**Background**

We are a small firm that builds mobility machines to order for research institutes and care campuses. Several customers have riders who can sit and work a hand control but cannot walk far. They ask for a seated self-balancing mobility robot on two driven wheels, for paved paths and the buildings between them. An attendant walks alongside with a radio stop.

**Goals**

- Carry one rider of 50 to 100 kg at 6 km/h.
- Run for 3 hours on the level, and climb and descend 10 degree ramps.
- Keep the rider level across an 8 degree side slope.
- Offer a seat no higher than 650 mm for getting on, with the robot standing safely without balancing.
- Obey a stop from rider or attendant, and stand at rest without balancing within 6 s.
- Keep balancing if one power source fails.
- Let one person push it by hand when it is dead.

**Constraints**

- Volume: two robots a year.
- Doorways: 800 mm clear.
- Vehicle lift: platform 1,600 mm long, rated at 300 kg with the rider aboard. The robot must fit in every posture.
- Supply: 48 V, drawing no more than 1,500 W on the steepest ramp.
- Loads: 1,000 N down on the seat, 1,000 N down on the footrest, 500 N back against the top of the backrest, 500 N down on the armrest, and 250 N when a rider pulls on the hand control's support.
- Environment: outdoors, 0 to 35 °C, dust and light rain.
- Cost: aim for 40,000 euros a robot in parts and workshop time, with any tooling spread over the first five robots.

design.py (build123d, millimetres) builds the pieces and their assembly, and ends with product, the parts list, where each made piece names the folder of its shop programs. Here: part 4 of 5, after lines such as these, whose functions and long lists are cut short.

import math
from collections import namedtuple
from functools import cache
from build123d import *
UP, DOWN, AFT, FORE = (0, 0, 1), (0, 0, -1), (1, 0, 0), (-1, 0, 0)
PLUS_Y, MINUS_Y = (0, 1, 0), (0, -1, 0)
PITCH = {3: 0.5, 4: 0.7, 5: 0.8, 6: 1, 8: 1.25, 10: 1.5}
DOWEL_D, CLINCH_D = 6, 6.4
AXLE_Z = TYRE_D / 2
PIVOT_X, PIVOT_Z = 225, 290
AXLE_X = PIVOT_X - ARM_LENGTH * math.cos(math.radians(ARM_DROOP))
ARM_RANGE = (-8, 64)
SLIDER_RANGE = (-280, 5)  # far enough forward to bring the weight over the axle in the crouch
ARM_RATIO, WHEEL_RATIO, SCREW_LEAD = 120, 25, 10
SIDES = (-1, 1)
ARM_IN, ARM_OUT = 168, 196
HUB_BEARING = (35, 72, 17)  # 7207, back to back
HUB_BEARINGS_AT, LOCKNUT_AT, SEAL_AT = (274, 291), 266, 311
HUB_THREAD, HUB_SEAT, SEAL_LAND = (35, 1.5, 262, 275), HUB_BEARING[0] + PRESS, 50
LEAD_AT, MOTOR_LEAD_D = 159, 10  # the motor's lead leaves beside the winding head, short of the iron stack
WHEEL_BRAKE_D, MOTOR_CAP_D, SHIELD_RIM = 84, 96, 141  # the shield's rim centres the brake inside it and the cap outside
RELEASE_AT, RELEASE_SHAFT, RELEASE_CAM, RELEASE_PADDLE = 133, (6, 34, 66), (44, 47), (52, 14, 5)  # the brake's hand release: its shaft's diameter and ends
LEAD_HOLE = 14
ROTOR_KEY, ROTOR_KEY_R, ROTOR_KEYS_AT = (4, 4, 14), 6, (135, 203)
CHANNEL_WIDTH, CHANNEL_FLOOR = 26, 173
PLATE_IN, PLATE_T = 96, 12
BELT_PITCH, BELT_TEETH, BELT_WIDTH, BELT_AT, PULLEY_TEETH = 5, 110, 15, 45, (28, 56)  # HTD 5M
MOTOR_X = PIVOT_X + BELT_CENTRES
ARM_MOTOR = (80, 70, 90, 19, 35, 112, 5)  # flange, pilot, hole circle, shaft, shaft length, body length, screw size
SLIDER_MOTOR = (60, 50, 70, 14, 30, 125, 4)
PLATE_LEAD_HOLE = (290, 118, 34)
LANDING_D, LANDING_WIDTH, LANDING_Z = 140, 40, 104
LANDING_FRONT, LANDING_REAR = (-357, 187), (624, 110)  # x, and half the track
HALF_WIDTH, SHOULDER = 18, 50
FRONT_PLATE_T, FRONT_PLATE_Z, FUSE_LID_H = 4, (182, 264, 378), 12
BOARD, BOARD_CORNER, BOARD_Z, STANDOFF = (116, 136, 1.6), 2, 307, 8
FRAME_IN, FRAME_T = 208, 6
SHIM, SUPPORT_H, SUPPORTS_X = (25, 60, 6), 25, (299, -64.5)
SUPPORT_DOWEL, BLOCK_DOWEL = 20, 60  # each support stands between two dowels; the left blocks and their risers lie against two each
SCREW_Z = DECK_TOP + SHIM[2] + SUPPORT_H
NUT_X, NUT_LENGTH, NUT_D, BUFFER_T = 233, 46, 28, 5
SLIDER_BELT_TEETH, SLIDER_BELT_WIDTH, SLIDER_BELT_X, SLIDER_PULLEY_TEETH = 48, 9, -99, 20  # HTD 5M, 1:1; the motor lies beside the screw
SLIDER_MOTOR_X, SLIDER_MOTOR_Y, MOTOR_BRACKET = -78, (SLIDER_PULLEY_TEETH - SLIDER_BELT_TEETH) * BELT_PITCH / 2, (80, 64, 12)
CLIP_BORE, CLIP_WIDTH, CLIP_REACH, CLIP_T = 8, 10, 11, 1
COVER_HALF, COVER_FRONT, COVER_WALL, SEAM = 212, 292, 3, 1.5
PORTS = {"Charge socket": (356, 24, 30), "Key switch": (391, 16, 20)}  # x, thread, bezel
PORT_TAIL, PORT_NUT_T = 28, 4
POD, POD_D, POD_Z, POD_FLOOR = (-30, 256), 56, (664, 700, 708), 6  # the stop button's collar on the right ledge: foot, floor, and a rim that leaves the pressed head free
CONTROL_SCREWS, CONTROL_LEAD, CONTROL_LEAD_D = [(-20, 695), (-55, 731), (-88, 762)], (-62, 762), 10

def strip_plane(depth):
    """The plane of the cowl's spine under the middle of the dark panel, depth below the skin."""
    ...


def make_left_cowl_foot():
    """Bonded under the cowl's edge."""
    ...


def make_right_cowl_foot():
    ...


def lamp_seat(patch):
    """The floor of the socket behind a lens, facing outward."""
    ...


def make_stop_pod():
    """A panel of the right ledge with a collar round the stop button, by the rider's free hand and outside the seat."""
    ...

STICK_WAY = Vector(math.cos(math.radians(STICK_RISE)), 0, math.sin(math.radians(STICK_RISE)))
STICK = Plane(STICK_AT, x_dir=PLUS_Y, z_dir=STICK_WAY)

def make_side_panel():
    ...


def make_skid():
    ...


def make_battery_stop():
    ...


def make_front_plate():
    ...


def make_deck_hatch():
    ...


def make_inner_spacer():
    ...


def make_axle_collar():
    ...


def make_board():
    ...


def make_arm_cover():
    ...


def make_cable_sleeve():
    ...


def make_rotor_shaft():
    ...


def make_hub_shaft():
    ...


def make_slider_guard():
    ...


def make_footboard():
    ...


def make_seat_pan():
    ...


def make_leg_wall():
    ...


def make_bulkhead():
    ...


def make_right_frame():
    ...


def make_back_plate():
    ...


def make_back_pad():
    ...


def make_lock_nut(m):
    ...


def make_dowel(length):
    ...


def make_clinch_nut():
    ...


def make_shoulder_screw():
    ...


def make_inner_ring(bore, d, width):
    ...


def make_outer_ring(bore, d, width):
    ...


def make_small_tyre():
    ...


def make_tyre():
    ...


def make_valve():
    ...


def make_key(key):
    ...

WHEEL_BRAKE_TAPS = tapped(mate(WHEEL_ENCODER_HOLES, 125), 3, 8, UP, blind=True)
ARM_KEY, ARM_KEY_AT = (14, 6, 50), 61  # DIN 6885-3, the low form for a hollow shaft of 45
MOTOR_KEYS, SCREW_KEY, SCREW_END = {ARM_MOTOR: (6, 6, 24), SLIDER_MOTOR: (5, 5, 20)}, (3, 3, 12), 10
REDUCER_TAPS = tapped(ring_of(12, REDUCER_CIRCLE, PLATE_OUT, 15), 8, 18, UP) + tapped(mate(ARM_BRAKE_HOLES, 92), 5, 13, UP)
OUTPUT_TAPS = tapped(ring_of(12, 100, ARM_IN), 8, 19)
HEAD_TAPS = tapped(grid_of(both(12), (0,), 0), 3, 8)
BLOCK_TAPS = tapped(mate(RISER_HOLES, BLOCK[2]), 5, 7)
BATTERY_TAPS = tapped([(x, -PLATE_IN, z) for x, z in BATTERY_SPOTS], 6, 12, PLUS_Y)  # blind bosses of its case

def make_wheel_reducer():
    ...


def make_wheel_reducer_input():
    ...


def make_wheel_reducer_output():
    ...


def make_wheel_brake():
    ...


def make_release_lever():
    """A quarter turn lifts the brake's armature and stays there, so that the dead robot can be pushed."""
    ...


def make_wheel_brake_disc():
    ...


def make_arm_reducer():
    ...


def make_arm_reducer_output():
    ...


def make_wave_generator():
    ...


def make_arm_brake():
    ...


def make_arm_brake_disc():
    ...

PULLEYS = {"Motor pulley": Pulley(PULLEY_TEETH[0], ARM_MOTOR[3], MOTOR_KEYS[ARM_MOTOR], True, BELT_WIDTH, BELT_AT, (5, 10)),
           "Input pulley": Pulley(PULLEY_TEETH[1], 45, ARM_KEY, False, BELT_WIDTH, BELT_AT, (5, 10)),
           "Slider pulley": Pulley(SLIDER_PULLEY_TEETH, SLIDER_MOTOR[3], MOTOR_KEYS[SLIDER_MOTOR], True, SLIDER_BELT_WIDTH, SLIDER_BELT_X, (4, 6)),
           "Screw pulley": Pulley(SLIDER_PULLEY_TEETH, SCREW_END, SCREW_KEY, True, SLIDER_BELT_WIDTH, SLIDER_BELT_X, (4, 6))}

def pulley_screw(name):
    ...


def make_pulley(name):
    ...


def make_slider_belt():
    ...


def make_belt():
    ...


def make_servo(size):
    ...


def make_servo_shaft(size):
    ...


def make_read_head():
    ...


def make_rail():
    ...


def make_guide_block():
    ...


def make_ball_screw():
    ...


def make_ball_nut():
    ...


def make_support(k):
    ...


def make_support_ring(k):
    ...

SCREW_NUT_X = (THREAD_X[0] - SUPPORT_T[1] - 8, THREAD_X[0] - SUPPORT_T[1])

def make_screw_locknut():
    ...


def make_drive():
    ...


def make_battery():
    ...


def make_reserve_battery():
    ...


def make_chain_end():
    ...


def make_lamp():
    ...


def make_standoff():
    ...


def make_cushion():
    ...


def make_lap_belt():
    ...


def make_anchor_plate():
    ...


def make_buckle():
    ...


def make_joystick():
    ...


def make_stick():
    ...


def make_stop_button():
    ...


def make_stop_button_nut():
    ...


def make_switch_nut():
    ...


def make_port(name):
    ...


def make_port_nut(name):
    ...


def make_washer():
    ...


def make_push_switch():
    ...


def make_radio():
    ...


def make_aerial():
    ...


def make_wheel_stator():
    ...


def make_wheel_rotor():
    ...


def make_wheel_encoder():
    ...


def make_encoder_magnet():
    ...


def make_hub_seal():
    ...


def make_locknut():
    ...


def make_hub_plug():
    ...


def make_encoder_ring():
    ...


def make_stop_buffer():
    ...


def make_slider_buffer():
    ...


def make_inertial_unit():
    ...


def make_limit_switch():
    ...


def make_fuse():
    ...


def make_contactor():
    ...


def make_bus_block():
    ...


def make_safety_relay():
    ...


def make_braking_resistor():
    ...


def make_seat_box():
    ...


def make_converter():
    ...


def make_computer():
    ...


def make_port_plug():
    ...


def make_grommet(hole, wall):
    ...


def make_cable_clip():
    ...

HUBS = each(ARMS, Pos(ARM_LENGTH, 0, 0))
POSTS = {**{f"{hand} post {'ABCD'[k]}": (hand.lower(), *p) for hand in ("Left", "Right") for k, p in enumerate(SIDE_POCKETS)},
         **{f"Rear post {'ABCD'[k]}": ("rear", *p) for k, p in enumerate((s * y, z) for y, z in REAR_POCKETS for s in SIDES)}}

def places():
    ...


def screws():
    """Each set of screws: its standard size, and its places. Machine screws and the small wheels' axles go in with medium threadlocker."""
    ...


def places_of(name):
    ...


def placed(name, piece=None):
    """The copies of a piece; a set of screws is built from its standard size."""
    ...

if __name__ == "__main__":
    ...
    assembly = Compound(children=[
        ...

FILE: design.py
        *placed("Right frame", make_right_frame()),  # Right frame
        *placed("Skid", make_skid()),  # Skid
        *placed("Arm cover", make_arm_cover()),  # Arm cover
        *placed("Seat pan", make_seat_pan()),  # Seat pan
        *placed("Bulkhead", make_bulkhead()),  # Bulkhead

        *placed("Back plate", make_back_plate()),  # Back plate
        *placed("Side panel", make_side_panel()),  # Side panel
        *placed("Footboard", make_footboard()),  # Footboard
        *placed("Leg wall", make_leg_wall()),  # Leg wall
        *placed("Hub shaft", make_hub_shaft()),  # Hub shaft
        *placed("Rotor shaft", make_rotor_shaft()),  # Rotor shaft
        *placed("Inner spacer", make_inner_spacer()),  # Inner spacer
        *placed("Axle collar", make_axle_collar()),  # Axle collar
        *placed("Cable sleeve", make_cable_sleeve()),  # Cable sleeve
        *placed("Back pad", make_back_pad()),  # Back pad
        *placed("Brake board", make_board()),  # Brake board
        *placed("Front plate", make_front_plate()),  # Front plate
        *placed("Battery stop", make_battery_stop()),  # Battery stop
        *placed("Deck hatch", make_deck_hatch()),  # Deck hatch
        *placed("Slider guard", make_slider_guard()),  # Slider guard
        *placed("Stop pod", make_stop_pod()),  # Stop pod
        *placed("Left cowl foot", make_left_cowl_foot()),  # Left cowl foot
        *placed("Right cowl foot", make_right_cowl_foot()),  # Right cowl foot
        *placed("Wheel stator", make_wheel_stator()),  # Wheel stator
        *placed("Wheel rotor", make_wheel_rotor()),  # Wheel rotor
        *placed("Wheel reducer", make_wheel_reducer()),  # Wheel reducer
        *placed("Wheel reducer input", make_wheel_reducer_input()),  # Wheel reducer input
        *placed("Wheel reducer output", make_wheel_reducer_output()),  # Wheel reducer output
        *placed("Wheel brake", make_wheel_brake()),  # Wheel brake
        *placed("Wheel brake disc", make_wheel_brake_disc()),  # Wheel brake disc
        *placed("Release lever", make_release_lever()),  # Release lever
        *placed("Wheel encoder", make_wheel_encoder()),  # Wheel encoder
        *placed("Encoder magnet", make_encoder_magnet()),  # Encoder magnet
        *placed("Hub bearing inner", make_inner_ring(*HUB_BEARING)),  # Hub bearing inner
        *placed("Hub bearing outer", make_outer_ring(*HUB_BEARING)),  # Hub bearing outer
        *placed("Locknut", make_locknut()),  # Locknut
        *placed("Hub seal", make_hub_seal()),  # Hub seal
        *placed("Hub plug", make_hub_plug()),  # Hub plug
        *placed("Port plug", make_port_plug()),  # Port plug
        *placed("Plate grommet", make_grommet(PLATE_LEAD_HOLE[2], PLATE_T)),  # Plate grommet
        *placed("Lead grommet", make_grommet(LEAD_HOLE, CHANNEL_FLOOR - ARM_IN)),  # Lead grommet
        *placed("Frame grommet", make_grommet(CONTROL_LEAD_D, FRAME_T)),  # Frame grommet
        *placed("Motor grommet", make_grommet(MOTOR_LEAD_D, FRAME_T)),  # Motor grommet
        *placed("Front grommet", make_grommet(PLATE_LEAD_HOLE[2], FRONT_PLATE_T)),  # Front grommet
        *placed("Cable clip", make_cable_clip()),  # Cable clip
        *placed("Tyre", make_tyre()),  # Tyre
        *placed("Valve", make_valve()),  # Valve
        *placed("Rotor key", make_key(ROTOR_KEY)),  # Rotor key
        *placed("Input key", make_key(ARM_KEY)),  # Input key
        *placed("Arm reducer", make_arm_reducer()),  # Arm reducer
        *placed("Arm reducer output", make_arm_reducer_output()),  # Arm reducer output
        *placed("Wave generator", make_wave_generator()),  # Wave generator
        *placed("Arm brake", make_arm_brake()),  # Arm brake
        *placed("Arm brake disc", make_arm_brake_disc()),  # Arm brake disc
        *placed("Arm servo", make_servo(ARM_MOTOR)),  # Arm servo
        *placed("Arm servo shaft", make_servo_shaft(ARM_MOTOR)),  # Arm servo shaft
        *placed("Slider servo", make_servo(SLIDER_MOTOR)),  # Slider servo
        *placed("Slider servo shaft", make_servo_shaft(SLIDER_MOTOR)),  # Slider servo shaft
        *placed("Motor pulley", make_pulley("Motor pulley")),  # Motor pulley
        *placed("Input pulley", make_pulley("Input pulley")),  # Input pulley
        *placed("Belt", make_belt()),  # Belt
        *placed("Encoder ring", make_encoder_ring()),  # Encoder ring
        *placed("Read head", make_read_head()),  # Read head
        *placed("Stop buffer", make_stop_buffer()),  # Stop buffer
        *placed("Slider buffer", make_slider_buffer()),  # Slider buffer
        *placed("Rail", make_rail()),  # Rail
        *placed("Guide block", make_guide_block()),  # Guide block
        *placed("Ball screw", make_ball_screw()),  # Ball screw
        *placed("Ball nut", make_ball_nut()),  # Ball nut
        *placed("Floating support", make_support(0)),  # Floating support
        *placed("Floating ring", make_support_ring(0)),  # Floating ring
        *placed("Fixed support", make_support(1)),  # Fixed support
        *placed("Fixed ring", make_support_ring(1)),  # Fixed ring
        *placed("Screw locknut", make_screw_locknut()),  # Screw locknut
        *placed("Screw pulley", make_pulley("Screw pulley")),  # Screw pulley
        *placed("Slider pulley", make_pulley("Slider pulley")),  # Slider pulley
        *placed("Slider belt", make_slider_belt()),  # Slider belt
        *placed("Chain end", make_chain_end()),  # Chain end
        *placed("Screw key", make_key(SCREW_KEY)),  # Screw key
        *placed("Support dowel", make_dowel(SUPPORT_DOWEL)),  # Support dowel
        *placed("Block dowel", make_dowel(BLOCK_DOWEL)),  # Block dowel
        *placed("Limit switch", make_limit_switch()),  # Limit switch
        *placed("Battery", make_battery()),  # Battery
        *placed("Charge socket", make_port("Charge socket")),  # Charge socket
        *placed("Charge socket nut", make_port_nut("Charge socket")),  # Charge socket nut
        *placed("Key switch", make_port("Key switch")),  # Key switch
        *placed("Key switch nut", make_port_nut("Key switch")),  # Key switch nut
        *placed("Fuse", make_fuse()),  # Fuse
        *placed("Contactor", make_contactor()),  # Contactor
        *placed("Bus block", make_bus_block()),  # Bus block
        *placed("Converter", make_converter()),  # Converter
        *placed("Servo drive", make_drive()),  # Servo drive
        *placed("Inertial unit", make_inertial_unit()),  # Inertial unit
        *placed("Computer", make_computer()),  # Computer
        *placed("Reserve battery", make_reserve_battery()),  # Reserve battery
        *placed("Safety relay", make_safety_relay()),  # Safety relay
        *placed("Braking resistor", make_braking_resistor()),  # Braking resistor
        *placed("Seat box", make_seat_box()),  # Seat box
        *placed("Lamp", make_lamp()),  # Lamp
        *placed("Standoff", make_standoff()),  # Standoff
        *placed("Small tyre", make_small_tyre()),  # Small tyre
        *placed("Axle", make_shoulder_screw()),  # Axle
        *placed("Cushion", make_cushion()),  # Cushion
        *placed("Lap belt", make_lap_belt()),  # Lap belt
        *placed("Anchor plate", make_anchor_plate()),  # Anchor plate
        *placed("Buckle", make_buckle()),  # Buckle
        *placed("Joystick", make_joystick()),  # Joystick
        *placed("Stick", make_stick()),  # Stick
        *placed("Stop button", make_stop_button()),  # Stop button
        *placed("Stop button nut", make_stop_button_nut()),  # Stop button nut
        *placed("Push switch", make_push_switch()),  # Push switch
        *placed("Switch nut", make_switch_nut()),  # Switch nut
        *placed("Radio", make_radio()),  # Radio
        *placed("Aerial", make_aerial()),  # Aerial
        *placed("Rotor bearing inner", make_inner_ring(15, 28, 7)),  # Rotor bearing inner
        *placed("Rotor bearing outer", make_outer_ring(15, 28, 7)),  # Rotor bearing outer
        *placed("Small bearing inner", make_inner_ring(12, 32, 10)),  # Small bearing inner
        *placed("Small bearing outer", make_outer_ring(12, 32, 10)),  # Small bearing outer
        *placed("Lock nut", make_lock_nut(5)),  # Lock nut
        *placed("Spacer washer", make_washer()),  # Spacer washer
        *placed("Clinch nut", make_clinch_nut()),  # Clinch nut
        *placed("Seat pan nut", make_clinch_nut()),  # Seat pan nut
        *placed("Footboard nut", make_lock_nut(8)),  # Footboard nut
        *placed("Anchor nut", make_lock_nut(8)),  # Anchor nut
        *placed("Rim screw"),  # Rim screw
        *placed("Wheel screw"),  # Wheel screw
        *placed("Retainer screw"),  # Retainer screw
        *placed("Hub screw"),  # Hub screw
        *placed("Shield screw"),  # Shield screw
        *placed("Wheel brake screw"),  # Wheel brake screw
        *placed("Encoder screw"),  # Encoder screw
        *placed("Motor cap screw"),  # Motor cap screw
        *placed("Pivot screw"),  # Pivot screw
        *placed("Arm cover screw"),  # Arm cover screw
        *placed("Reducer screw"),  # Reducer screw
        *placed("Arm brake screw"),  # Arm brake screw
        *placed("Input set screw"),  # Input set screw
        *placed("Motor set screw"),  # Motor set screw
        *placed("Arm servo screw"),  # Arm servo screw
        *placed("Spacer screw"),  # Spacer screw
        *placed("Guard screw"),  # Guard screw
        *placed("Clip screw"),  # Clip screw
        *placed("Tension screw"),  # Tension screw
        *placed("Stop screw"),  # Stop screw
        *placed("Front bar screw"),  # Front bar screw
        *placed("Rear beam screw"),  # Rear beam screw
        *placed("Battery screw"),  # Battery screw
        *placed("Skid screw"),  # Skid screw
        *placed("Floor screw"),  # Floor screw
        *placed("Power part screw"),  # Power part screw
        *placed("Drive screw"),  # Drive screw
        *placed("Inertial unit screw"),  # Inertial unit screw
        *placed("Rear plate screw"),  # Rear plate screw
        *placed("Board screw"),  # Board screw
        *placed("Rear arm screw"),  # Rear arm screw
        *placed("Rear axle screw"),  # Rear axle screw
        *placed("Small hub screw"),  # Small hub screw
        *placed("Deck screw"),  # Deck screw
        *placed("Bracket screw"),  # Bracket screw
        *placed("Head screw"),  # Head screw
        *placed("Cover screw"),  # Cover screw
        *placed("Panel screw"),  # Panel screw
        *placed("Lap screw"),  # Lap screw
        *placed("Nose screw"),  # Nose screw
        *placed("Rail screw"),  # Rail screw
        *placed("Support screw"),  # Support screw
        *placed("Nut screw"),  # Nut screw
        *placed("Slider servo screw"),  # Slider servo screw
        *placed("Switch screw"),  # Switch screw
        *placed("Block screw"),  # Block screw
        *placed("Nut bracket screw"),  # Nut bracket screw
        *placed("Carriage screw"),  # Carriage screw
        *placed("Footboard screw"),  # Footboard screw
        *placed("Seat pan screw"),  # Seat pan screw
        *placed("Anchor screw"),  # Anchor screw
        *placed("Leg wall screw"),  # Leg wall screw
        *placed("Bulkhead screw"),  # Bulkhead screw
        *placed("Back screw"),  # Back screw
        *placed("Wheel bracket screw"),  # Wheel bracket screw
        *placed("Beam screw"),  # Beam screw
        *placed("Computer screw"),  # Computer screw
        *placed("Side post screw"),  # Side post screw
        *placed("Rear post screw"),  # Rear post screw
        *placed("Fairing screw"),  # Fairing screw
        *placed("Armrest screw"),  # Armrest screw
        *placed("Seam screw"),  # Seam screw
        *placed("Control screw"),  # Control screw
        *placed("Grip screw"),  # Grip screw
        *placed("Slider set screw"),  # Slider set screw
        *placed("Slider guard screw"),  # Slider guard screw
        *placed("Chain end screw"),  # Chain end screw
        *placed("Hatch screw"),  # Hatch screw
        *placed("Seat box screw"),  # Seat box screw
        *placed("Pod screw"),  # Pod screw
        *placed("Floor part screw"),  # Floor part screw
        *placed("Reserve screw"),  # Reserve screw
        *placed("Front plate screw"),  # Front plate screw
        *placed("End stop screw"),  # End stop screw
        *placed("Converter screw"),  # Converter screw
        *placed("Strip screw"),  # Strip screw
    ])


# ================================================================ product
def names(*pieces, part=0, of=1):
    """The copies of those pieces, or one of several equal shares of them."""
    return [f"{name}-{k + 1}" for name in pieces for n in [len(places_of(name)) // of] for k in range(part * n, (part + 1) * n)]


def handed(k):
    return lambda *pieces: names(*pieces, part=k, of=2)


def made(material, finish, *pieces):
    return {name: {"folder": name.lower().replace(" ", "_"), "material": material, "finish": finish} for name in pieces}


def threads(holes):
    return [{"male": False, "d": h.tap, "pitch": PITCH[h.tap], "from": list(h.at), "to": list(Vector(h.at) + Vector(h.along) * h.thread)} for h in holes]


def thread(male, d, pitch, z0, z1):
    return [{"male": male, "d": d, "pitch": pitch, "from": [0, 0, z0], "to": [0, 0, z1]}]


def bought(what, finish, material="steel", **grams):
    """The parts of one bought unit, with their masses."""
    return {name.replace("_", " "): {"bought": what, "finish": finish, "material": material, "grams": g} for name, g in grams.items()}


def pieces():
    white, alloy, sheet, black = "#ecebe4 paint", "aluminium 6061-T6", "aluminium 5052-H32", "black plastic"
    lap_belt = "two-point lap belt, 50 mm webbing, adjustable to 1.2 m, with push-button buckle and anchor plates for M8"
    table = (
        made("ABS", white, "Left shell", "Right shell", "Rear shell", "Cowl")
        | made("PA12", white, "Armrest panel", "Armrest nose", "Turret cap", "Left fairing", "Right fairing", "Control arm", "Grip", "Left cover", "Right cover", "Tail cover", "Nose cover", "Stop pod")
        | made("PA12", "white plastic", "Belt guard", "Slider guard", "Left cowl foot", "Right cowl foot", *POSTS) | made("ABS", "#d6d5cf plastic", "Screw cap")
        | made("resin", "#77778a plastic", "Tail lens") | made("resin", "#1c1c20 plastic", "Left lens", "Right lens") | made("acrylic", "#24211f plastic", "Switch panel")
        | made(alloy, "aluminium", "Chassis plate", "Front bar", "Rear beam", "Floor", "Deck", "Rear plate", "Rear arm", "Rear axle", "Motor plate", "Motor spacer", "Motor housing", "End shield", "Motor cap",
               "Hub housing", "Seal retainer", "Wheel disc", "Rim", "Support shim", "Riser", "Nut bracket", "Motor bracket", "Carriage", "Spine beam", "Cowl frame", "Wheel bracket", "Front plate", "Battery stop")
        | made("aluminium 7075-T6", "aluminium", "Swing arm", "Stop post") | made(alloy, "#1a1a1c paint", "Small hub") | made(alloy, white, "Left frame", "Right frame")
        | made(sheet, "aluminium", "Skid", "Arm cover", "Seat pan", "Bulkhead", "Back plate", "Deck hatch") | made(sheet, white, "Side panel") | made(sheet, "#10141c paint", "Footboard", "Leg wall")
        | made("alloy steel 42CrMo4", "blackened steel", "Hub shaft") | made("alloy steel 42CrMo4", "steel", "Rotor shaft") | made("stainless steel 303", "stainless steel", "Inner spacer", "Axle collar")
        | made("acetal (POM)", "white plastic", "Cable sleeve") | made("foam", "#2c3a86 plastic", "Back pad") | made("FR4", "green plastic", "Brake board")
        | bought("frameless brushless motor 85 x 28, 48 V 560 W, 1.8 N m at 3000 rpm, with Hall sensors", "copper", Wheel_stator=560, Wheel_rotor=210)
        | bought("two-stage planetary reducer 25:1, size 90, 8 arcmin, output spline ISO 14 6 x 21 x 25", "blackened steel", Wheel_reducer=1500, Wheel_reducer_input=80, Wheel_reducer_output=620)
        | bought("spring-applied parking brake 24 V 18 W, 5 N m, with latching hand release and its sensing contact", "blackened steel", Wheel_brake=580, Wheel_brake_disc=110, Release_lever=30)
        | bought("17-bit magnetic kit encoder 5 V", black, "plastic", Wheel_encoder=15, Encoder_magnet=8)
        | bought("angular contact ball bearing 7207, 35 x 72 x 17", "steel", Hub_bearing_inner=95, Hub_bearing_outer=190)
        | bought("self-locking bearing locknut M35x1.5", "steel", Locknut=60) | bought("radial lip seal 50 x 65 x 8", "black rubber", "rubber NBR", Hub_seal=15)
        | bought("blanking plug 26", "black rubber", "rubber", Hub_plug=3) | bought("blind grommet 16", "black rubber", "rubber", Port_plug=1)
        | bought("cable grommet 34", "black rubber", "rubber", Plate_grommet=4) | bought("cable grommet 14", "black rubber", "rubber", Lead_grommet=0.7)
        | bought("cable grommet 10", "black rubber", "rubber", Frame_grommet=0.5) | bought("sealing grommet 10 for 7 mm cable", "black rubber", "rubber", Motor_grommet=0.5)
        | bought("cable grommet 34 for a 4 mm wall", "black rubber", "rubber", Front_grommet=3) | bought("nylon P-clip for 8 mm cable", black, "plastic", Cable_clip=0.7)
        | bought("wired-on pneumatic tyre 360 x 68 with inner tube, for a divided 254 mm rim", "#2a2724 rubber", "rubber", Tyre=1500) | bought("rubber valve stem of the inner tube, for an 8.5 mm hole", "black rubber", "rubber", Valve=8)
        | bought("parallel key DIN 6885 A 4 x 4 x 14", "steel", Rotor_key=2) | bought("parallel key DIN 6885-3 A 14 x 6 x 50", "steel", Input_key=31)
        | bought("parallel key DIN 6885 A 3 x 3 x 12", "steel", Screw_key=1)
        | bought("hollow shaft strain wave reducer size 40, 120:1, with cross-roller output bearing and lip seals", "steel", Arm_reducer=3900, Arm_reducer_output=3300, Wave_generator=1600)
        | bought("hollow spring-applied brake 24 V 12 W, 6 N m", "blackened steel", Arm_brake=1150, Arm_brake_disc=300)
        | bought("brushless servo motor 48 V 750 W, 2.4 N m at 3000 rpm, 80 mm flange, with encoder", "#202226 paint", "aluminium", Arm_servo=1750, Arm_servo_shaft=600)
        | bought("brushless servo motor 48 V 400 W, 1.3 N m at 3000 rpm, 60 mm flange, with 24 V brake and absolute encoder", "#202226 paint", "aluminium", Slider_servo=1300, Slider_servo_shaft=400)
        | bought("timing pulley HTD 5M, 28 teeth, bore 19 with keyway", "aluminium", "aluminium", Motor_pulley=70) | bought("timing pulley HTD 5M, 56 teeth, no flanges, bore 45 with keyway", "aluminium", "aluminium", Input_pulley=230)
        | bought(f"timing belt HTD {BELT_TEETH * BELT_PITCH}-5M-{BELT_WIDTH}", "black rubber", "rubber", Belt=30)
        | bought("magnetic ring for an absolute encoder, 120 x 150", "blackened steel", Encoder_ring=300) | bought("absolute encoder read head 5 V", black, "plastic", Read_head=15)
        | bought("urethane buffer sleeve 16 x 28 x 28", "#c8922a rubber", "rubber", Stop_buffer=14) | bought("urethane buffer washer 17 x 28 x 5", "#c8922a rubber", "rubber", Slider_buffer=3)
        | bought("profile rail guide size 20, 580 long, with sealed blocks", "steel", Rail=1290, Guide_block=300)
        | bought("ball screw 16 x 10 with flanged nut, ends machined", "steel", Ball_screw=570, Ball_nut=240)
        | bought("floating support bearing unit BF12", "blackened steel", Floating_support=280, Floating_ring=30) | bought("fixed support bearing unit BK12", "blackened steel", Fixed_support=350, Fixed_ring=40)
        | bought("self-locking bearing locknut M12x1", "blackened steel", Screw_locknut=10)
        | bought("timing pulley HTD 5M, 20 teeth, bore 14 with keyway", "aluminium", "aluminium", Slider_pulley=25) | bought("timing pulley HTD 5M, 20 teeth, bore 10 with keyway", "aluminium", "aluminium", Screw_pulley=28)
        | bought(f"timing belt HTD {SLIDER_BELT_TEETH * BELT_PITCH}-5M-{SLIDER_BELT_WIDTH}", "black rubber", "rubber", Slider_belt=9)
        | bought("end bracket of an energy chain 20 x 12, R38, 280 long", black, "plastic", Chain_end=20) | bought("inductive limit switch 24 V, 2.5 mm on all metals", "#e0b020 plastic", "plastic", Limit_switch=8)
        | bought("lithium-ion battery 48 V 30 Ah in a metal case, with protection board, thermistors, field bus, charge and enable inputs", "#30343a paint", "aluminium", Battery=18000)
        | bought("standby lithium-ion battery 48 V 2.5 Ah, 60 A for 10 s, in a metal case with protection board, thermistors, charger, changeover diode, fused outputs and field bus",
                 "#1a1a1c paint", "aluminium", Reserve_battery=1000)
        | bought("two-channel safety relay 24 V 4 W with cross-fault detection, feedback loop and two force-guided contacts delayed 4 s", "#e0b020 plastic", "plastic", Safety_relay=240)
        | bought("aluminium-clad braking resistor with 56 V chopper and thermal cut-out, 1500 W for 10 s", "aluminium", "aluminium", Braking_resistor=520)
        | bought("field bus input and output module 24 V 1 W", "#3a3d42 plastic", "plastic", Seat_box=140) | bought("LED marker lamp 12 mm, 24 V 0.5 W", "white plastic", "plastic", Lamp=4)
        | bought("panel charge socket 24 mm, 58 V 30 A, with cap and nut", black, "plastic", Charge_socket=22, Charge_socket_nut=1)
        | bought("two-pole panel key switch 16 mm, 58 V 1 A, with its nut", "chrome", "brass", Key_switch=30, Key_switch_nut=4)
        | bought("fuses 100 A and 10 A, 58 V, in a sealed through-panel holder", black, "plastic", Fuse=90) | bought("main contactor 48 V 120 A with precharge and mirror contact, coil 24 V", black, "plastic", Contactor=420)
        | bought("sealed through-panel two-pole distribution block 160 A with six 30 A fuses", "#6a6e74 plastic", "plastic", Bus_block=280) | bought("DC converter 48 V to 24 V 150 W, fused", "aluminium", "aluminium", Converter=180)
        | bought("servo drive 48 V 25 A, 60 A peak, with field bus, safe torque off and braking clamp", "#27457c paint", "aluminium", Servo_drive=330)
        | bought("inertial measuring unit 24 V with field bus", "#b5451b paint", "aluminium", Inertial_unit=50)
        | bought("passively cooled real-time control computer 24 V 20 W with safety monitor and two supply inputs", "#3a3d42 paint", "aluminium", Computer=1900)
        | bought("hexagon standoff M3 x 8, male and female", "brass", "brass", Standoff=2)
        | bought("solid urethane tyre 140 x 40 for a split hub", "#8d7f66 rubber", "rubber", Small_tyre=380) | bought("shoulder screw ISO 7379 12 x 50, M10", "blackened steel", Axle=68)
        | bought("wheelchair seat cushion 42 x 40 cm with hook-and-loop base", "#2c3a86 plastic", "foam", Cushion=900)
        | bought(lap_belt, "black fabric", "fabric", Lap_belt=70) | bought(lap_belt, "zinc steel", Anchor_plate=50) | bought(lap_belt, black, "plastic", Buckle=110)
        | bought("self-centring three-axis Hall joystick 5 V with heavy spring, breakout 0.15 N m", "white plastic", "plastic", Joystick=25, Stick=10)
        | bought("emergency stop button 22 mm, two break contacts, 24 V", "#c0281e plastic", "plastic", Stop_button=55, Stop_button_nut=5)
        | bought("panel push switch 7 mm, 24 V 0.5 A, with its nut", black, "brass", Push_switch=5, Switch_nut=0.7)
        | bought("radio stop receiver 24 V with whip aerial", "#cfc8c0 plastic", "plastic", Radio=70, Aerial=12)
        | {name: {"bought": what} for name, what in {"Rotor bearing inner": "BEARING 6902", "Rotor bearing outer": "BEARING 6902", "Small bearing inner": "BEARING 6201", "Small bearing outer": "BEARING 6201",
                                                     "Lock nut": "ISO7040 M5", "Spacer washer": "ISO7089 M6", "Clinch nut": "CLINCH M5", "Seat pan nut": "CLINCH M5", "Footboard nut": "ISO7040 M8", "Anchor nut": "ISO7040 M8",
                                                     "Support dowel": f"ISO2338 {DOWEL_D}x{SUPPORT_DOWEL}", "Block dowel": f"ISO2338 {DOWEL_D}x{BLOCK_DOWEL}"}.items()}
        | {name: {"bought": size} for name, (size, _) in screws().items()})
    for name in ("Aerial", "Rim screw", "Wheel screw", "Lap screw", "Seam screw", "Skid screw", "Battery screw", "End stop screw", "Grip screw", "Strip screw", "Wheel bracket screw", "Small bearing outer"):
        table[name]["finish"] = "blackened steel"
    for name in ("Small hub screw", "Switch nut"):
        table[name]["finish"] = "stainless steel"
    for name, tapping in {"Wheel brake": threads(WHEEL_BRAKE_TAPS), "Arm reducer": threads(REDUCER_TAPS), "Arm reducer output": threads(OUTPUT_TAPS), "Read head": threads(HEAD_TAPS),
                          "Guide block": threads(BLOCK_TAPS), "Battery": threads(BATTERY_TAPS), **{name: threads(pulley_screw(name)) for name in PULLEYS},
                          "Hub shaft": thread(True, *HUB_THREAD), "Locknut": thread(False, *HUB_THREAD[:2], LOCKNUT_AT, HUB_BEARINGS_AT[0]),
                          "Stop button": thread(True, 22, 1, -2, -16), "Stop button nut": thread(False, 22, 1, -POD_FLOOR, -POD_FLOOR - 5),
                          "Push switch": thread(True, 7, 0.75, 3, -2), "Switch nut": thread(False, 7, 0.75, 1.8, 0),
                          "Ball screw": thread(True, 12, 1, SCREW_NUT_X[0] - 2, SCREW_NUT_X[1] + 1), "Screw locknut": thread(False, 12, 1, *SCREW_NUT_X),
                          **{name: thread(True, d, 1, -1, -10) for name, (_, d, _) in PORTS.items()},
                          **{f"{name} nut": thread(False, d, 1, -COVER_WALL, -COVER_WALL - PORT_NUT_T) for name, (_, d, _) in PORTS.items()},
                          "Axle": thread(True, 10, PITCH[10], -SHOULDER, -SHOULDER - 16),
                          "Standoff": thread(True, 3, PITCH[3], 0, -5) + thread(False, 3, PITCH[3], STANDOFF, STANDOFF - 6.5)}.items():
        table[name]["threads"] = tapping
    return table


HANDS = ("left", "right")
LANDING_NAMES = [f"{end} {hand} wheel" for end in ("front", "rear") for hand in HANDS]
LANDING_TURNING = ("Small tyre", "Small hub", "Small bearing outer", "Small hub screw", "Lock nut")
LANDING_FIXED = ("Axle", "Axle collar", "Inner spacer", "Small bearing inner")


def bodies():
    table = {"chassis": ["Chassis plate-1"],
             "seat": names("Guide block", "Riser", "Ball nut", "Nut bracket", "Nut screw", "Carriage", "Block screw", "Nut bracket screw", "Carriage screw", "Left frame", "Right frame", "Footboard", "Footboard screw",
                           "Seat pan", "Seat pan screw", "Leg wall", "Leg wall screw", "Bulkhead", "Bulkhead screw", "Clinch nut", "Back plate", "Back screw", "Back pad", "Cushion", "Wheel bracket", "Wheel bracket screw",
                           "Spine beam", "Beam screw", "Seat box", "Seat box screw", "Left shell", "Right shell", "Rear shell", "Cowl", "Cowl frame", "Switch panel", "Strip screw", "Push switch", "Switch nut", *POSTS,
                           "Side post screw", "Rear post screw", "Screw cap", "Port plug", "Tail lens", "Left lens", "Right lens", "Left fairing", "Right fairing", "Fairing screw", "Armrest panel", "Armrest nose",
                           "Armrest screw", "Seam screw", "Turret cap", "Control arm", "Control screw", "Joystick", "Stop button", "Stop button nut", "Radio", "Aerial", "Frame grommet",
                           "Block dowel", "Seat pan nut", "Footboard nut", "Stop pod", "Pod screw", "Left cowl foot", "Right cowl foot", "Lamp",
                           "Lap belt", "Anchor plate", "Buckle", "Anchor screw", "Anchor nut")
             + handed(0)(*LANDING_FIXED) + names("Cable clip")[1:] + names("Clip screw")[1:] + names("Chain end", "Chain end screw", part=1, of=2),
             "slider screw": names("Ball screw", "Floating ring", "Fixed ring", "Screw locknut", "Screw key", "Screw pulley") + ["Slider set screw-1"],
             "slider rotor": names("Slider servo shaft", "Slider pulley") + ["Slider set screw-2"],
             "grip": names("Stick", "Grip", "Grip screw")}
    for k, hand in enumerate(HANDS):
        own = handed(k)
        table[f"{hand} arm"] = own("Swing arm", "Arm reducer output", "Encoder ring", "Pivot screw", "Cable sleeve", "Arm cover", "Arm cover screw", "Motor housing", "Wheel stator", "End shield", "Shield screw",
                                   "Rotor bearing outer", "Wheel brake", "Wheel brake screw", "Wheel encoder", "Encoder screw", "Motor cap", "Motor cap screw", "Wheel reducer", "Hub housing", "Hub screw",
                                   "Hub bearing outer", "Seal retainer", "Retainer screw", "Hub seal", "Lead grommet", "Motor grommet")
        table[f"{hand} release"] = own("Release lever")
        table[f"{hand} wheel"] = own("Hub shaft", "Wheel reducer output", "Hub bearing inner", "Locknut", "Hub plug", "Wheel disc", "Wheel screw", "Rim", "Rim screw", "Tyre", "Valve")
        table[f"{hand} wheel rotor"] = own("Rotor shaft", "Wheel rotor", "Rotor bearing inner", "Rotor key", "Wheel brake disc", "Encoder magnet", "Wheel reducer input")
        table[f"{hand} arm input"] = own("Wave generator", "Input key", "Arm brake disc", "Input pulley", "Input set screw")
        table[f"{hand} arm rotor"] = own("Arm servo shaft", "Motor pulley", "Motor set screw")
    return table | {name: names(*LANDING_TURNING, part=k, of=4) for k, name in enumerate(LANDING_NAMES)}


def joins():
    def join(a, b, how):
        first, second = names(a), names(b)
        n = max(len(first), len(second))
        return [[first[k * len(first) // n], second[k * len(second) // n], how] for k in range(n)]

    # The wheels' splines are filled with removable retaining compound, so that reversing torque finds no play.
    glued = [("Wheel reducer output", "Hub shaft"), ("Left cowl foot", "Cowl"), ("Right cowl foot", "Cowl"),
             ("Wheel stator", "Motor housing"), ("Wheel rotor", "Rotor shaft"), ("Encoder magnet", "Rotor shaft"), ("Encoder ring", "Arm reducer output"),
             ("Stop buffer", "Stop post"), ("Tail lens", "Rear shell"), ("Left lens", "Left shell"), ("Right lens", "Right shell"),
             ("Cowl frame", "Cowl"), ("Turret cap", "Armrest nose"), ("Joystick", "Control arm"), ("Radio", "Left shell"), ("Back pad", "Back plate"), ("Cushion", "Seat pan"),
             *((name, f"{name.split()[0]} shell") for name in POSTS)]
    pressed = [("Rotor bearing inner", "Rotor shaft"), ("Hub bearing inner", "Hub shaft"), ("Small bearing outer", "Small hub"), ("Hub seal", "Seal retainer"), ("Hub plug", "Hub shaft"),
               ("Cable sleeve", "Swing arm"), ("Clinch nut", "Bulkhead"), ("Floating ring", "Ball screw"), ("Valve", "Rim"), ("Tyre", "Rim"),
               ("Plate grommet", "Chassis plate"), ("Frame grommet", "Left frame"), ("Motor grommet", "Motor housing"), ("Front grommet", "Front plate"),
               ("Seat pan nut", "Seat pan"), ("Support dowel", "Deck"), ("Block dowel", "Carriage")]
    return ([j for pair in glued for j in join(*pair, "glue")] + [j for pair in pressed for j in join(*pair, "press")]
            + [[cap, f"{name}-1", "glue"] for cap, name in zip(names("Screw cap"), POSTS)]
            + [[*pair, "press"] for k in (0, 1) for pair in zip(handed(k)("Lead grommet"), handed(k)("Motor cap", "Swing arm"))]
            + [[*pair, "glue"] for pair in zip(names("Lamp", "Slider buffer"), names("Left lens", "Right lens", "Tail lens", "Fixed support", "Floating support"))]
            + [[*pair, "press"] for pair in zip(names("Port plug"), names("Left post D", "Right post D"))])


def joints():
    hinge = lambda name, on, x, y, z, **more: {"name": name, "type": "hinge", "on": on, "moves": name, "at": [x, y, z], "axis": [0, -1, 0], **more}
    table = [{"name": "slider", "type": "slide", "on": "chassis", "moves": "seat", "at": [NUT_X, 0, SCREW_Z], "axis": [1, 0, 0], "range": list(SLIDER_RANGE)},
             {"name": "slider screw", "type": "hinge", "on": "chassis", "moves": "slider screw", "at": [SUPPORTS_X[1], 0, SCREW_Z], "axis": [1, 0, 0]},
             {"name": "slider rotor", "type": "hinge", "on": "chassis", "moves": "slider rotor", "at": [SLIDER_MOTOR_X, SLIDER_MOTOR_Y, SCREW_Z], "axis": [1, 0, 0]},
             {"name": "grip", "type": "ball", "on": "seat", "moves": "grip", "at": list(STICK.offset(-4).origin), "axis": list(STICK_WAY), "range": {"tilt": [-8, 8], "lean": [-8, 8], "turn": [-8, 8]},
              "holds_by": ["Joystick-1", "Stick-1"]}]
    for k, (s, hand) in enumerate(zip(SIDES, HANDS)):
        hub = Plane(HUBS[k])
        table += [hinge(f"{hand} arm", "chassis", PIVOT_X, s * 140, PIVOT_Z, range=list(ARM_RANGE)),
                  hinge(f"{hand} release", f"{hand} arm", *hub.from_local_coords((WHEEL_BRAKE_D / 2, 0, RELEASE_AT)), axis=list(hub.x_dir), range=[0, 90], holds_by=handed(k)("Wheel brake", "Release lever")),
                  hinge(f"{hand} arm input", "chassis", PIVOT_X, s * 100, PIVOT_Z), hinge(f"{hand} arm rotor", "chassis", MOTOR_X, s * 100, PIVOT_Z),
                  hinge(f"{hand} wheel", f"{hand} arm", AXLE_X, s * HUB_BEARINGS_AT[1], AXLE_Z), hinge(f"{hand} wheel rotor", f"{hand} arm", AXLE_X, s * ARM_IN, AXLE_Z),
                  hinge(f"front {hand} wheel", "seat", LANDING_FRONT[0], s * LANDING_FRONT[1], LANDING_Z), hinge(f"rear {hand} wheel", "chassis", LANDING_REAR[0], s * LANDING_REAR[1], LANDING_Z)]
    return table


def couples():
    table = [{"follows": "slider screw", "drive": "slider", "ratio": -360 / SCREW_LEAD, "between": ["Ball screw-1", "Ball nut-1"], "unit": True},
             {"follows": "slider rotor", "drive": "slider screw", "between": ["Slider pulley-1", "Screw pulley-1"], "belt": "Slider belt-1"}]
    for k, hand in enumerate(HANDS):
        own = handed(k)
        table += [{"follows": f"{hand} wheel rotor", "drive": f"{hand} wheel", "ratio": WHEEL_RATIO, "between": own("Wheel reducer input", "Wheel reducer output"), "unit": True},
                  {"follows": f"{hand} arm input", "drive": f"{hand} arm", "ratio": -ARM_RATIO, "between": own("Wave generator", "Arm reducer output"), "unit": True},
                  {"follows": f"{hand} arm rotor", "drive": f"{hand} arm input", "between": own("Motor pulley", "Input pulley"), "belt": own("Belt")[0]}]
    return table


def drives():
    # Slider: 1.3 N m through a 1:1 belt on a lead of 10 mm at 87 %. Arm: 2.4 N m x 2 x 120 at 66 %. Wheel: 1.8 N m x 25 at 94 %. The drives limit the peaks.
    # The brakes hold 820 N, 720 N m and 125 N m.
    table = [{"joint": "slider", "by": ["Slider servo-1", "Slider servo shaft-1"], "rated": 700, "peak": 800, "speed": 150, "brake": True}]
    for k, hand in enumerate(HANDS):
        table += [{"joint": f"{hand} arm", "by": handed(k)("Arm servo", "Arm servo shaft"), "rated": 380, "peak": 700, "speed": 60, "brake": True},
                  {"joint": f"{hand} wheel", "by": handed(k)("Wheel stator", "Wheel rotor"), "rated": 42, "peak": 120, "speed": 720, "brake": True}]
    return table

def order():
    def put(copies, way=None, travel=60):
        """Steps that bring those copies from that way, or each along its own axis."""
        ways = {}
        for copy in copies:
            name, _, k = copy.rpartition("-")
            ways.setdefault(tuple(way or (round(v, 4) + 0 for v in Plane(places_of(name)[int(k) - 1]).z_dir)), []).append(copy)
        return [{"put": batch, "from": list(w), "travel": travel} for w, batch in ways.items()]

    def group(name, *steps):
        return [{"group": name, "steps": sum(steps, [])}]

    def bring(name, way, travel):
        return [{"put": [f"@{name}"], "from": list(way), "travel": travel}]

    first = lambda *copies: [{"put": list(copies)}]
    steps = []
    for k, (s, hand) in enumerate(zip(SIDES, HANDS)):
        own, out, into = handed(k), (0, s, 0), (0, -s, 0)
        bearing = lambda name, n: [own(f"{name} inner")[n], own(f"{name} outer")[n]]
        steps += group(f"{hand} servo", first(*own("Arm servo", "Arm servo shaft")), put(own("Motor plate"), into), put(own("Arm servo screw"), travel=120), put(own("Motor pulley"), into), put(own("Motor set screw")))
        steps += group(f"{hand} side", first(*own("Chassis plate")), put(own("Arm reducer", "Arm reducer output", "Wave generator"), out, 100), put(own("Reducer screw")), put(own("Input key"), AFT),
                       put(own("Arm brake", "Arm brake disc"), into, 80), put(own("Arm brake screw"), travel=80), put(own("Input pulley"), into), put(own("Input set screw")),
                       put(own("Encoder ring"), out), put(own("Stop post"), out), put(own("Stop screw")), put(own("Stop buffer"), out),
                       put(own("Motor spacer"), into), bring(f"{hand} servo", into, 160), put(own("Spacer washer")), put(own("Spacer screw"), travel=90),
                       [{"put": own("Belt"), "in_place": "wound"}],  # hooked over the slackened motor's pulley, slid onto the large one and tensioned
                       put(own("Belt guard"), into), put(own("Guard screw")), put(own("Plate grommet")),
                       put(names("Servo drive")[k:4:2]), put([screw for n in (k, k + 2) for screw in names("Drive screw", part=n, of=5)]),
                       put(own("Inertial unit", "Converter", "Battery stop")), put(own("Inertial unit screw", "Converter screw", "End stop screw")), put(own("Skid"), out), put(own("Skid screw")))
        steps += group(f"{hand} rotor", first(*own("Rotor shaft")), put(own("Wheel rotor"), out, 70), put(bearing("Rotor bearing", 0), into), put(bearing("Rotor bearing", 1), out),
                       put(own("Rotor key"), tuple(Plane(HUBS[k]).x_dir), 30))
        steps += group(f"{hand} hub", first(*own("Seal retainer")), put(own("Hub seal"), out), put(own("Hub shaft"), out, 80), put(bearing("Hub bearing", 1), into), put(bearing("Hub bearing", 0), into),
                       put(own("Locknut"), into), put(own("Hub housing"), into, 80), put(own("Retainer screw")), put(own("Hub plug"), out))
        steps += group(f"{hand} leg", first(*own("Swing arm")), put(own("Lead grommet")[1:]), put(own("Motor housing"), into), put(own("Wheel stator"), into), put(own("Motor grommet"), travel=15),
                       bring(f"{hand} rotor", into, 90), put(own("End shield"), into), put(own("Shield screw")),
                       put(own("Wheel brake", "Wheel brake disc", "Release lever"), into), put(own("Wheel brake screw")), put(own("Wheel encoder", "Encoder magnet"), into), put(own("Encoder screw")), put(own("Motor cap"), into), put(own("Motor cap screw")),
                       put(own("Lead grommet")[:1], travel=15), put(own("Wheel reducer", "Wheel reducer input", "Wheel reducer output"), out), bring(f"{hand} hub", out, 110), put(own("Hub screw"), travel=160))
        steps += group(f"{hand} road wheel", first(*own("Rim")), put(own("Valve"), tuple(-Plane(places_of("Valve")[k]).z_dir), 40), put(own("Tyre"), out, 80), put(own("Wheel disc"), out), put(own("Rim screw")))
    for k, name in enumerate(LANDING_NAMES):
        own, out, into = (lambda *p: names(*p, part=k, of=4)), (0, SIDES[k % 2], 0), (0, -SIDES[k % 2], 0)
        rings = list(zip(own("Small bearing inner"), own("Small bearing outer")))
        steps += group(name, first(*own("Small tyre")), put(own("Small hub")), put(own("Small hub screw")), put(own("Lock nut")), put(rings[1], into), put(own("Inner spacer"), out), put(rings[0], out),
                       put(own("Axle"), out, 80), put(own("Axle collar"), into))
    steps += group("tail", first("Rear beam-1"), put(["Rear arm-1"], AFT), put(names("Rear arm screw")))
    steps += group("floor", first("Floor-1"), put(names("Safety relay", "Braking resistor")), put(names("Floor part screw"), travel=80))
    steps += group("front plate", first("Front plate-1"), put(names("Fuse", "Contactor", "Bus block", "Front grommet", "Reserve battery")), put(names("Power part screw", "Reserve screw"), travel=80))
    steps += group("spindle", first("Ball screw-1", "Ball nut-1"), put(["Nut bracket-1"], AFT, 160), put(names("Nut screw"), travel=380), put(["Slider buffer-1"], FORE, 80), put(["Slider buffer-2"], AFT),
                   put(["Floating support-1", "Floating ring-1"], AFT), put(["Fixed support-1", "Fixed ring-1"], FORE), put(["Screw locknut-1"], FORE),
                   put(["Screw key-1"], PLUS_Y), put(["Screw pulley-1"], FORE), put(["Slider set screw-1"]))
    steps += group("slider motor", first("Slider servo-1", "Slider servo shaft-1"), put(["Motor bracket-1"], FORE), put(names("Slider servo screw"), travel=140), put(["Slider pulley-1"], FORE), put(["Slider set screw-2"]))
    steps += group("deck", first("Deck-1"), put(names("Support dowel")), put(names("Read head"), DOWN), put(names("Head screw")), put(names("Rail")), put(names("Rail screw")),
                   put(names("Guide block")[::2], FORE, 380), put(names("Guide block")[1::2], AFT, 180),
                   put(names("Support shim", "Limit switch")), put(names("Switch screw")), bring("spindle", UP, 90), put(names("Support screw"), travel=80),
                   put(["Cable clip-1", "Chain end-1", "Computer-1"]), put(["Clip screw-1", *names("Chain end screw")[:2], *names("Computer screw")]))
    steps += group("carriage", first("Carriage-1"), put(names("Block dowel"), DOWN), put(["Cable clip-2", "Chain end-2"]), put(["Clip screw-2", *names("Chain end screw")[2:]]))
    steps += group("seat pan", first("Seat pan-1"), put(names("Seat pan nut")))
    steps += group("stop", first("Stop pod-1"), put(["Stop button-1"], travel=80), put(["Stop button nut-1"], DOWN, 80))
    steps += group("bulkhead", first("Bulkhead-1"), put(names("Clinch nut")), put(["Seat box-1"]), put(names("Seat box screw")), put(["Spine beam-1"], AFT, 130), put(names("Beam screw")))
    steps += group("footboard", first("Footboard-1"), put(names("Wheel bracket"), DOWN), put(names("Wheel bracket screw")))
    steps += group("control", first("Control arm-1"), put(["Joystick-1", "Stick-1"]), put(["Grip-1"], tuple(STICK_WAY)), put(names("Grip screw")))
    for k, hand in enumerate(("Left", "Right")):
        steps += group(f"{hand} shell", first(f"{hand} shell-1"), put([f"{hand} lens-1"], AFT), put([f"Lamp-{k + 1}"], tuple(-lamp_seat(hand.lower()).z_dir)))
    steps += group("Rear shell", first("Rear shell-1"), put(["Tail lens-1"], FORE, 220), put(["Lamp-3"], tuple(-lamp_seat("rear").z_dir)))
    steps += group("right cover", first("Right cover-1"), put(names(*PORTS)), put(names(*(f"{name} nut" for name in PORTS)), MINUS_Y))
    steps += group("cowl", first("Cowl-1"), put(names("Cowl frame", "Left cowl foot", "Right cowl foot"), DOWN, 160))
    steps += group("panel", first("Switch panel-1"), put(names("Push switch"), tuple(-strip_plane(0).z_dir)), put(names("Switch nut")))
    steps += group("rear plate", first("Rear plate-1"), put(["Servo drive-5", *names("Standoff")]), put(names("Drive screw")[8:]), put(["Brake board-1"]), put(names("Board screw")))

    steps += first("@left side") + bring("tail", PLUS_Y, 220) + bring("right side", PLUS_Y, 220) + put(names("Rear beam screw")) + bring("floor", DOWN, 90) + put(names("Floor screw"))
    steps += bring("front plate", FORE, 260) + put(names("Front plate screw"))
    steps += put(["Battery-1"], FORE, 450) + put(names("Battery screw")) + put(["Front bar-1"], FORE) + put(names("Front bar screw"))
    steps += bring("rear plate", AFT, 200) + put(names("Rear plate screw", "Tension screw"))
    for k, (s, hand) in enumerate(zip(SIDES, HANDS)):
        own = handed(k)
        steps += bring(f"{hand} leg", (0, s, 0), 120) + put(own("Pivot screw")) + put(own("Cable sleeve"), travel=180) + put(own("Arm cover")) + put(own("Arm cover screw"))
    steps += bring("deck", UP, 60) + put(names("Deck screw"), travel=90) + put(["Deck hatch-1"]) + put(names("Hatch screw")) + bring("slider motor", UP, 80) + put(names("Bracket screw"))
    steps += [{"put": ["Slider belt-1"], "in_place": "wound"}]  # hooked over both pulleys before the motor's bracket is drawn out and tightened
    steps += put(["Slider guard-1"], UP, 80) + put(names("Slider guard screw"), travel=80) + put(["Nose cover-1"], FORE, 120) + put(names("Nose screw"))
    steps += put(["Tail cover-1"], AFT, 160) + put(["Left cover-1"], MINUS_Y, 160) + bring("right cover", PLUS_Y, 160) + put(names("Cover screw"), travel=90)
    steps += put(["Side panel-1"], MINUS_Y) + put(["Side panel-2"], PLUS_Y) + put(names("Panel screw", "Lap screw")) + put(["Rear axle-1"], MINUS_Y, 160) + put(["Rear axle screw-1"])
    steps += put(names("Riser")) + bring("carriage", UP, 60) + put(names("Block screw", "Nut bracket screw"), travel=70)
    steps += group("right frame", first("Right frame-1"), put(names("Cable clip")[4:]), put(names("Clip screw")[4:]), bring("stop", PLUS_Y, 60), put(names("Pod screw")))
    steps += group("left frame", first("Left frame-1"), put(["Frame grommet-1", *names("Cable clip")[2:4]]), put(names("Clip screw")[2:4]), bring("control", PLUS_Y, 60), put(names("Control screw")),
                   put(["Armrest nose-1"], MINUS_Y), put(["Armrest panel-1"], (0.6, -0.8, 0), 160), put(names("Armrest screw", "Seam screw")), put(["Turret cap-1"]))
    steps += bring("left frame", MINUS_Y, 200) + bring("right frame", PLUS_Y, 200) + put(names("Carriage screw")) + bring("seat pan", AFT, 600) + put(names("Seat pan screw"))
    steps += bring("footboard", FORE, 200) + put(names("Footboard screw"))
    steps += [{"put": handed(k)("Footboard nut"), "path": [[0, -80 * s, 0], [-110, 0, 0], [0, 0, -220]]} for k, s in enumerate(SIDES)]
    steps += put(["Left fairing-1"], MINUS_Y, 160) + put(["Right fairing-1"], PLUS_Y, 160) + put(names("Fairing screw"), travel=30)
    steps += put(["Leg wall-1"], (-0.26, 0, 0.97), 450) + put(names("Leg wall screw")) + bring("bulkhead", AFT, 120) + put(names("Bulkhead screw")) + put(["Back plate-1"], UP, 340) + put(names("Back screw"))
    steps += put(names("Lap belt", "Anchor plate", "Buckle"), FORE, 400) + put(names("Anchor screw")) + put(names("Anchor nut"))
    for hand, way in (("Rear", AFT), ("Left", MINUS_Y), ("Right", PLUS_Y)):
        steps += put([f"{name}-1" for name in POSTS if name.startswith(hand)], way)
    steps += put(names("Side post screw", "Rear post screw"), travel=170)
    steps += bring("Rear shell", AFT, 220) + bring("Left shell", MINUS_Y, 160) + bring("Right shell", PLUS_Y, 160) + put(names("Screw cap", "Port plug"), travel=30)
    steps += bring("cowl", UP, 160) + bring("panel", tuple(strip_plane(0).z_dir), 60) + put(names("Strip screw")) + put(["Cushion-1"], FORE, 480) + put(["Back pad-1"], FORE, 90) + put(["Radio-1", "Aerial-1"], MINUS_Y)
    for k, (s, hand) in enumerate(zip(SIDES, HANDS)):
        steps += bring(f"{hand} road wheel", (0, s, 0), 100) + put(handed(k)("Wheel screw")) + bring(f"front {hand} wheel", (0, s, 0), 80) + bring(f"rear {hand} wheel", (0, s, 0), 80)
    return steps


CABLE_BEND = 3.6  # in diameters
RED, BLACK, ORANGE, GREEN, GREY, WHITE = "#b02018 rubber", "black rubber", "#d86a14 rubber", "#2f7d3a rubber", "#8a8d90 rubber", "#e8e6e0 rubber"
SLEEVE_LANES = {"motor": (-7, 0), "encoder": (-5, 7), "brake": (-5, -7)}
CHANNEL_LANES = {"motor": 18, "encoder": 10, "brake": 10}
SEAT_CABLE_D, SEAT_CABLE_Z = 5, CLIP_BORE / 2 + CLIP_T
RADIO_LEAD = [(389, -312, 634), (378, -320, 570), (369, -329, 497), (372, -333, 441), (379, -330, 417), (372, -302, 389), (400, -300, 346), (444, -300, 340), (478, -288, 362), (485, -255, 395)]
WAYS = {  # the straight length at each plug, and the corners between
    "battery plus": [54, (41, -44, 168), 35],
    "fused plus": [37, 54],
    "switched plus": [55, 25],
    "battery minus": [26, (84, -46, 229), 14],
    "charge": [31, (243, 18, 181), (304, 119, 110), 19],
    "battery signal": [14, (226, 15, 240), 5],
    "key": [9, (287, 106, 103), (310, 129, 119), 12],
    "reserve plus": [17, (73, 62, 272), 16],
    "reserve minus": [14, (28, 41, 262), 32],
    "reserve signal": [14, (49, 39, 260), (202, -4, 249), 68],
    "converter plus": [5, 11],
    "converter minus": [7, 14],
    "reserve converter": [11, (38, 43, 258), 14],
    "main supply": [15, 18],
    "reserve supply": [18, (412, 29, 250), 4],
    "computer feed": [3, (306, -24, 299), 15],
    "computer": [3, (236, 17, 280), 19],
    "safety relay": [15, 7],
    "coil": [178, 6],
    "resistor": [6, 16],
    "slider feed": [8, (215, 13, 262), (362, 34, 225), 4],
    "slider bus": [10, 28],
    "slider motor": [10, (309, -9, 314), (184, -56, 391), (84, -40, 402), 5],
    "slider encoder": [7, (303, -25, 333), (187, -56, 395), 3],
    "slider brake": [3, (369, -17, 373), (258, -50, 377), (88, -43, 411), 3],
    "front limit": [12, (162, 56, 393), (248, 21, 339), 10],
    "rear limit": [8, (251, 60, 388), (322, -7, 283), 11],
    "bus 1": [8, 8],
    "bus 2": [28, (292, -98, 121), (342, -161, 111), 10],
    "bus 3": [19, (340, -151, 126), (298, -116, 117), (269, 50, 100), (286, 135, 133), 25],
    "bus 4": [26, (337, 144, 111), (290, 103, 112), 28],
    "seat trunk": [7, (373, 10, 317), 61],
    "left wheel feed": [6, (306, -35, 195), 23],
    "left arm feed": [10, (223, -82, 189), (235, -83, 179), (283, -87, 125), (299, -173, 104), 21],
    "left inertial unit": [6, 13],
    "left arm motor": [21, 35],
    "left arm encoder": [12, (410, -193, 244), 14],
    "left read head": [31, 12],
    "left arm brake": [4, (390, -72, 354), 5],
    "left wheel motor": [22, 33],
    "left wheel encoder": [13, 19],
    "left wheel brake": [3, 13],
    "right wheel feed": [21, 23],
    "right arm feed": [9, (234, 52, 180), (283, 93, 124), (298, 156, 96), 42],
    "right inertial unit": [6, 13],
    "right arm motor": [20, 36],
    "right arm encoder": [12, (412, 192, 251), 14],
    "right read head": [43, 18],
    "right arm brake": [4, (390, 72, 354), 5],
    "right wheel motor": [22, (262, 0, 289), 22],
    "right wheel encoder": [13, (250, 3, 269), 19],
    "right wheel brake": [74, 13],
    "seat riser": [97, 35],
    "joystick": [9, (-134, -199, 841), (-61, -199, 760), (-62, -228, 762), (-58, -223, 742), (-21, -220, 728), (206, -219, 677), (471, -219, 677), (493, -172, 631), 14],
    "stop button": [21, (177, 219, 699), (475, 219, 699), 19],
    "radio": [3, (505, -195, 454), 13],
    "start feed": [5, (472, -23, 823), 10],
    "start return": [5, (479, 30, 813), 10],
    "mode feed": [4, (475, 26, 819), 12],
    "mode return": [4, (470, 18, 838), 10],
    "left lamp feed": [44, (207, -221, 674), (470, -221, 674), (486, -172, 633), 10],
    "left lamp return": [48, (207, -218, 673), (439, -218, 673), (481, -216, 657), 12],
    "right lamp feed": [47, (206, 218, 695), (471, 218, 695), (488, 170, 631), 10],
    "right lamp return": [43, (206, 221, 696), (471, 221, 696), (498, 169, 631), 9],
    "tail lamp feed": [6, 6],
    "tail lamp return": [7, 6],
}


def plug(name, k, x, y, z, way=UP):
    """Where, and which way, a cable leaves copy k of a piece."""
    place = Plane(places()[name][k])
    return Axis(place.from_local_coords((x, y, z)), place.from_local_coords(way) - place.origin)


def run(d, body, corners):
    """Points and directions along a line of corners, each rounded to the cable's bend radius."""
    corners = [Vector(p) for p in corners]
    points = [(corners[0], (corners[1] - corners[0]).normalized())]
    for a, b, c in zip(corners, corners[1:], corners[2:]):
        u, v = (b - a).normalized(), (c - b).normalized()
        half, r = math.acos(min(u.dot(v), 1)) / 2, CABLE_BEND * d
        if half > 0.01:
            points.append((b - u * (r * math.tan(half)), u))
            if half > 0.4:
                points.append((b + (v - u).normalized() * (r / math.cos(half) - r), (u + v).normalized()))
            points.append((b + v * (r * math.tan(half)), v))
    points.append((corners[-1], (corners[-1] - corners[-2]).normalized()))
    apart = points[:1] + [q for p, q in zip(points, points[1:]) if (q[0] - p[0]).length > 0.9]
    return [[body, [round(v, 2) for v in p], [round(v, 3) for v in way]] for p, way in apart]
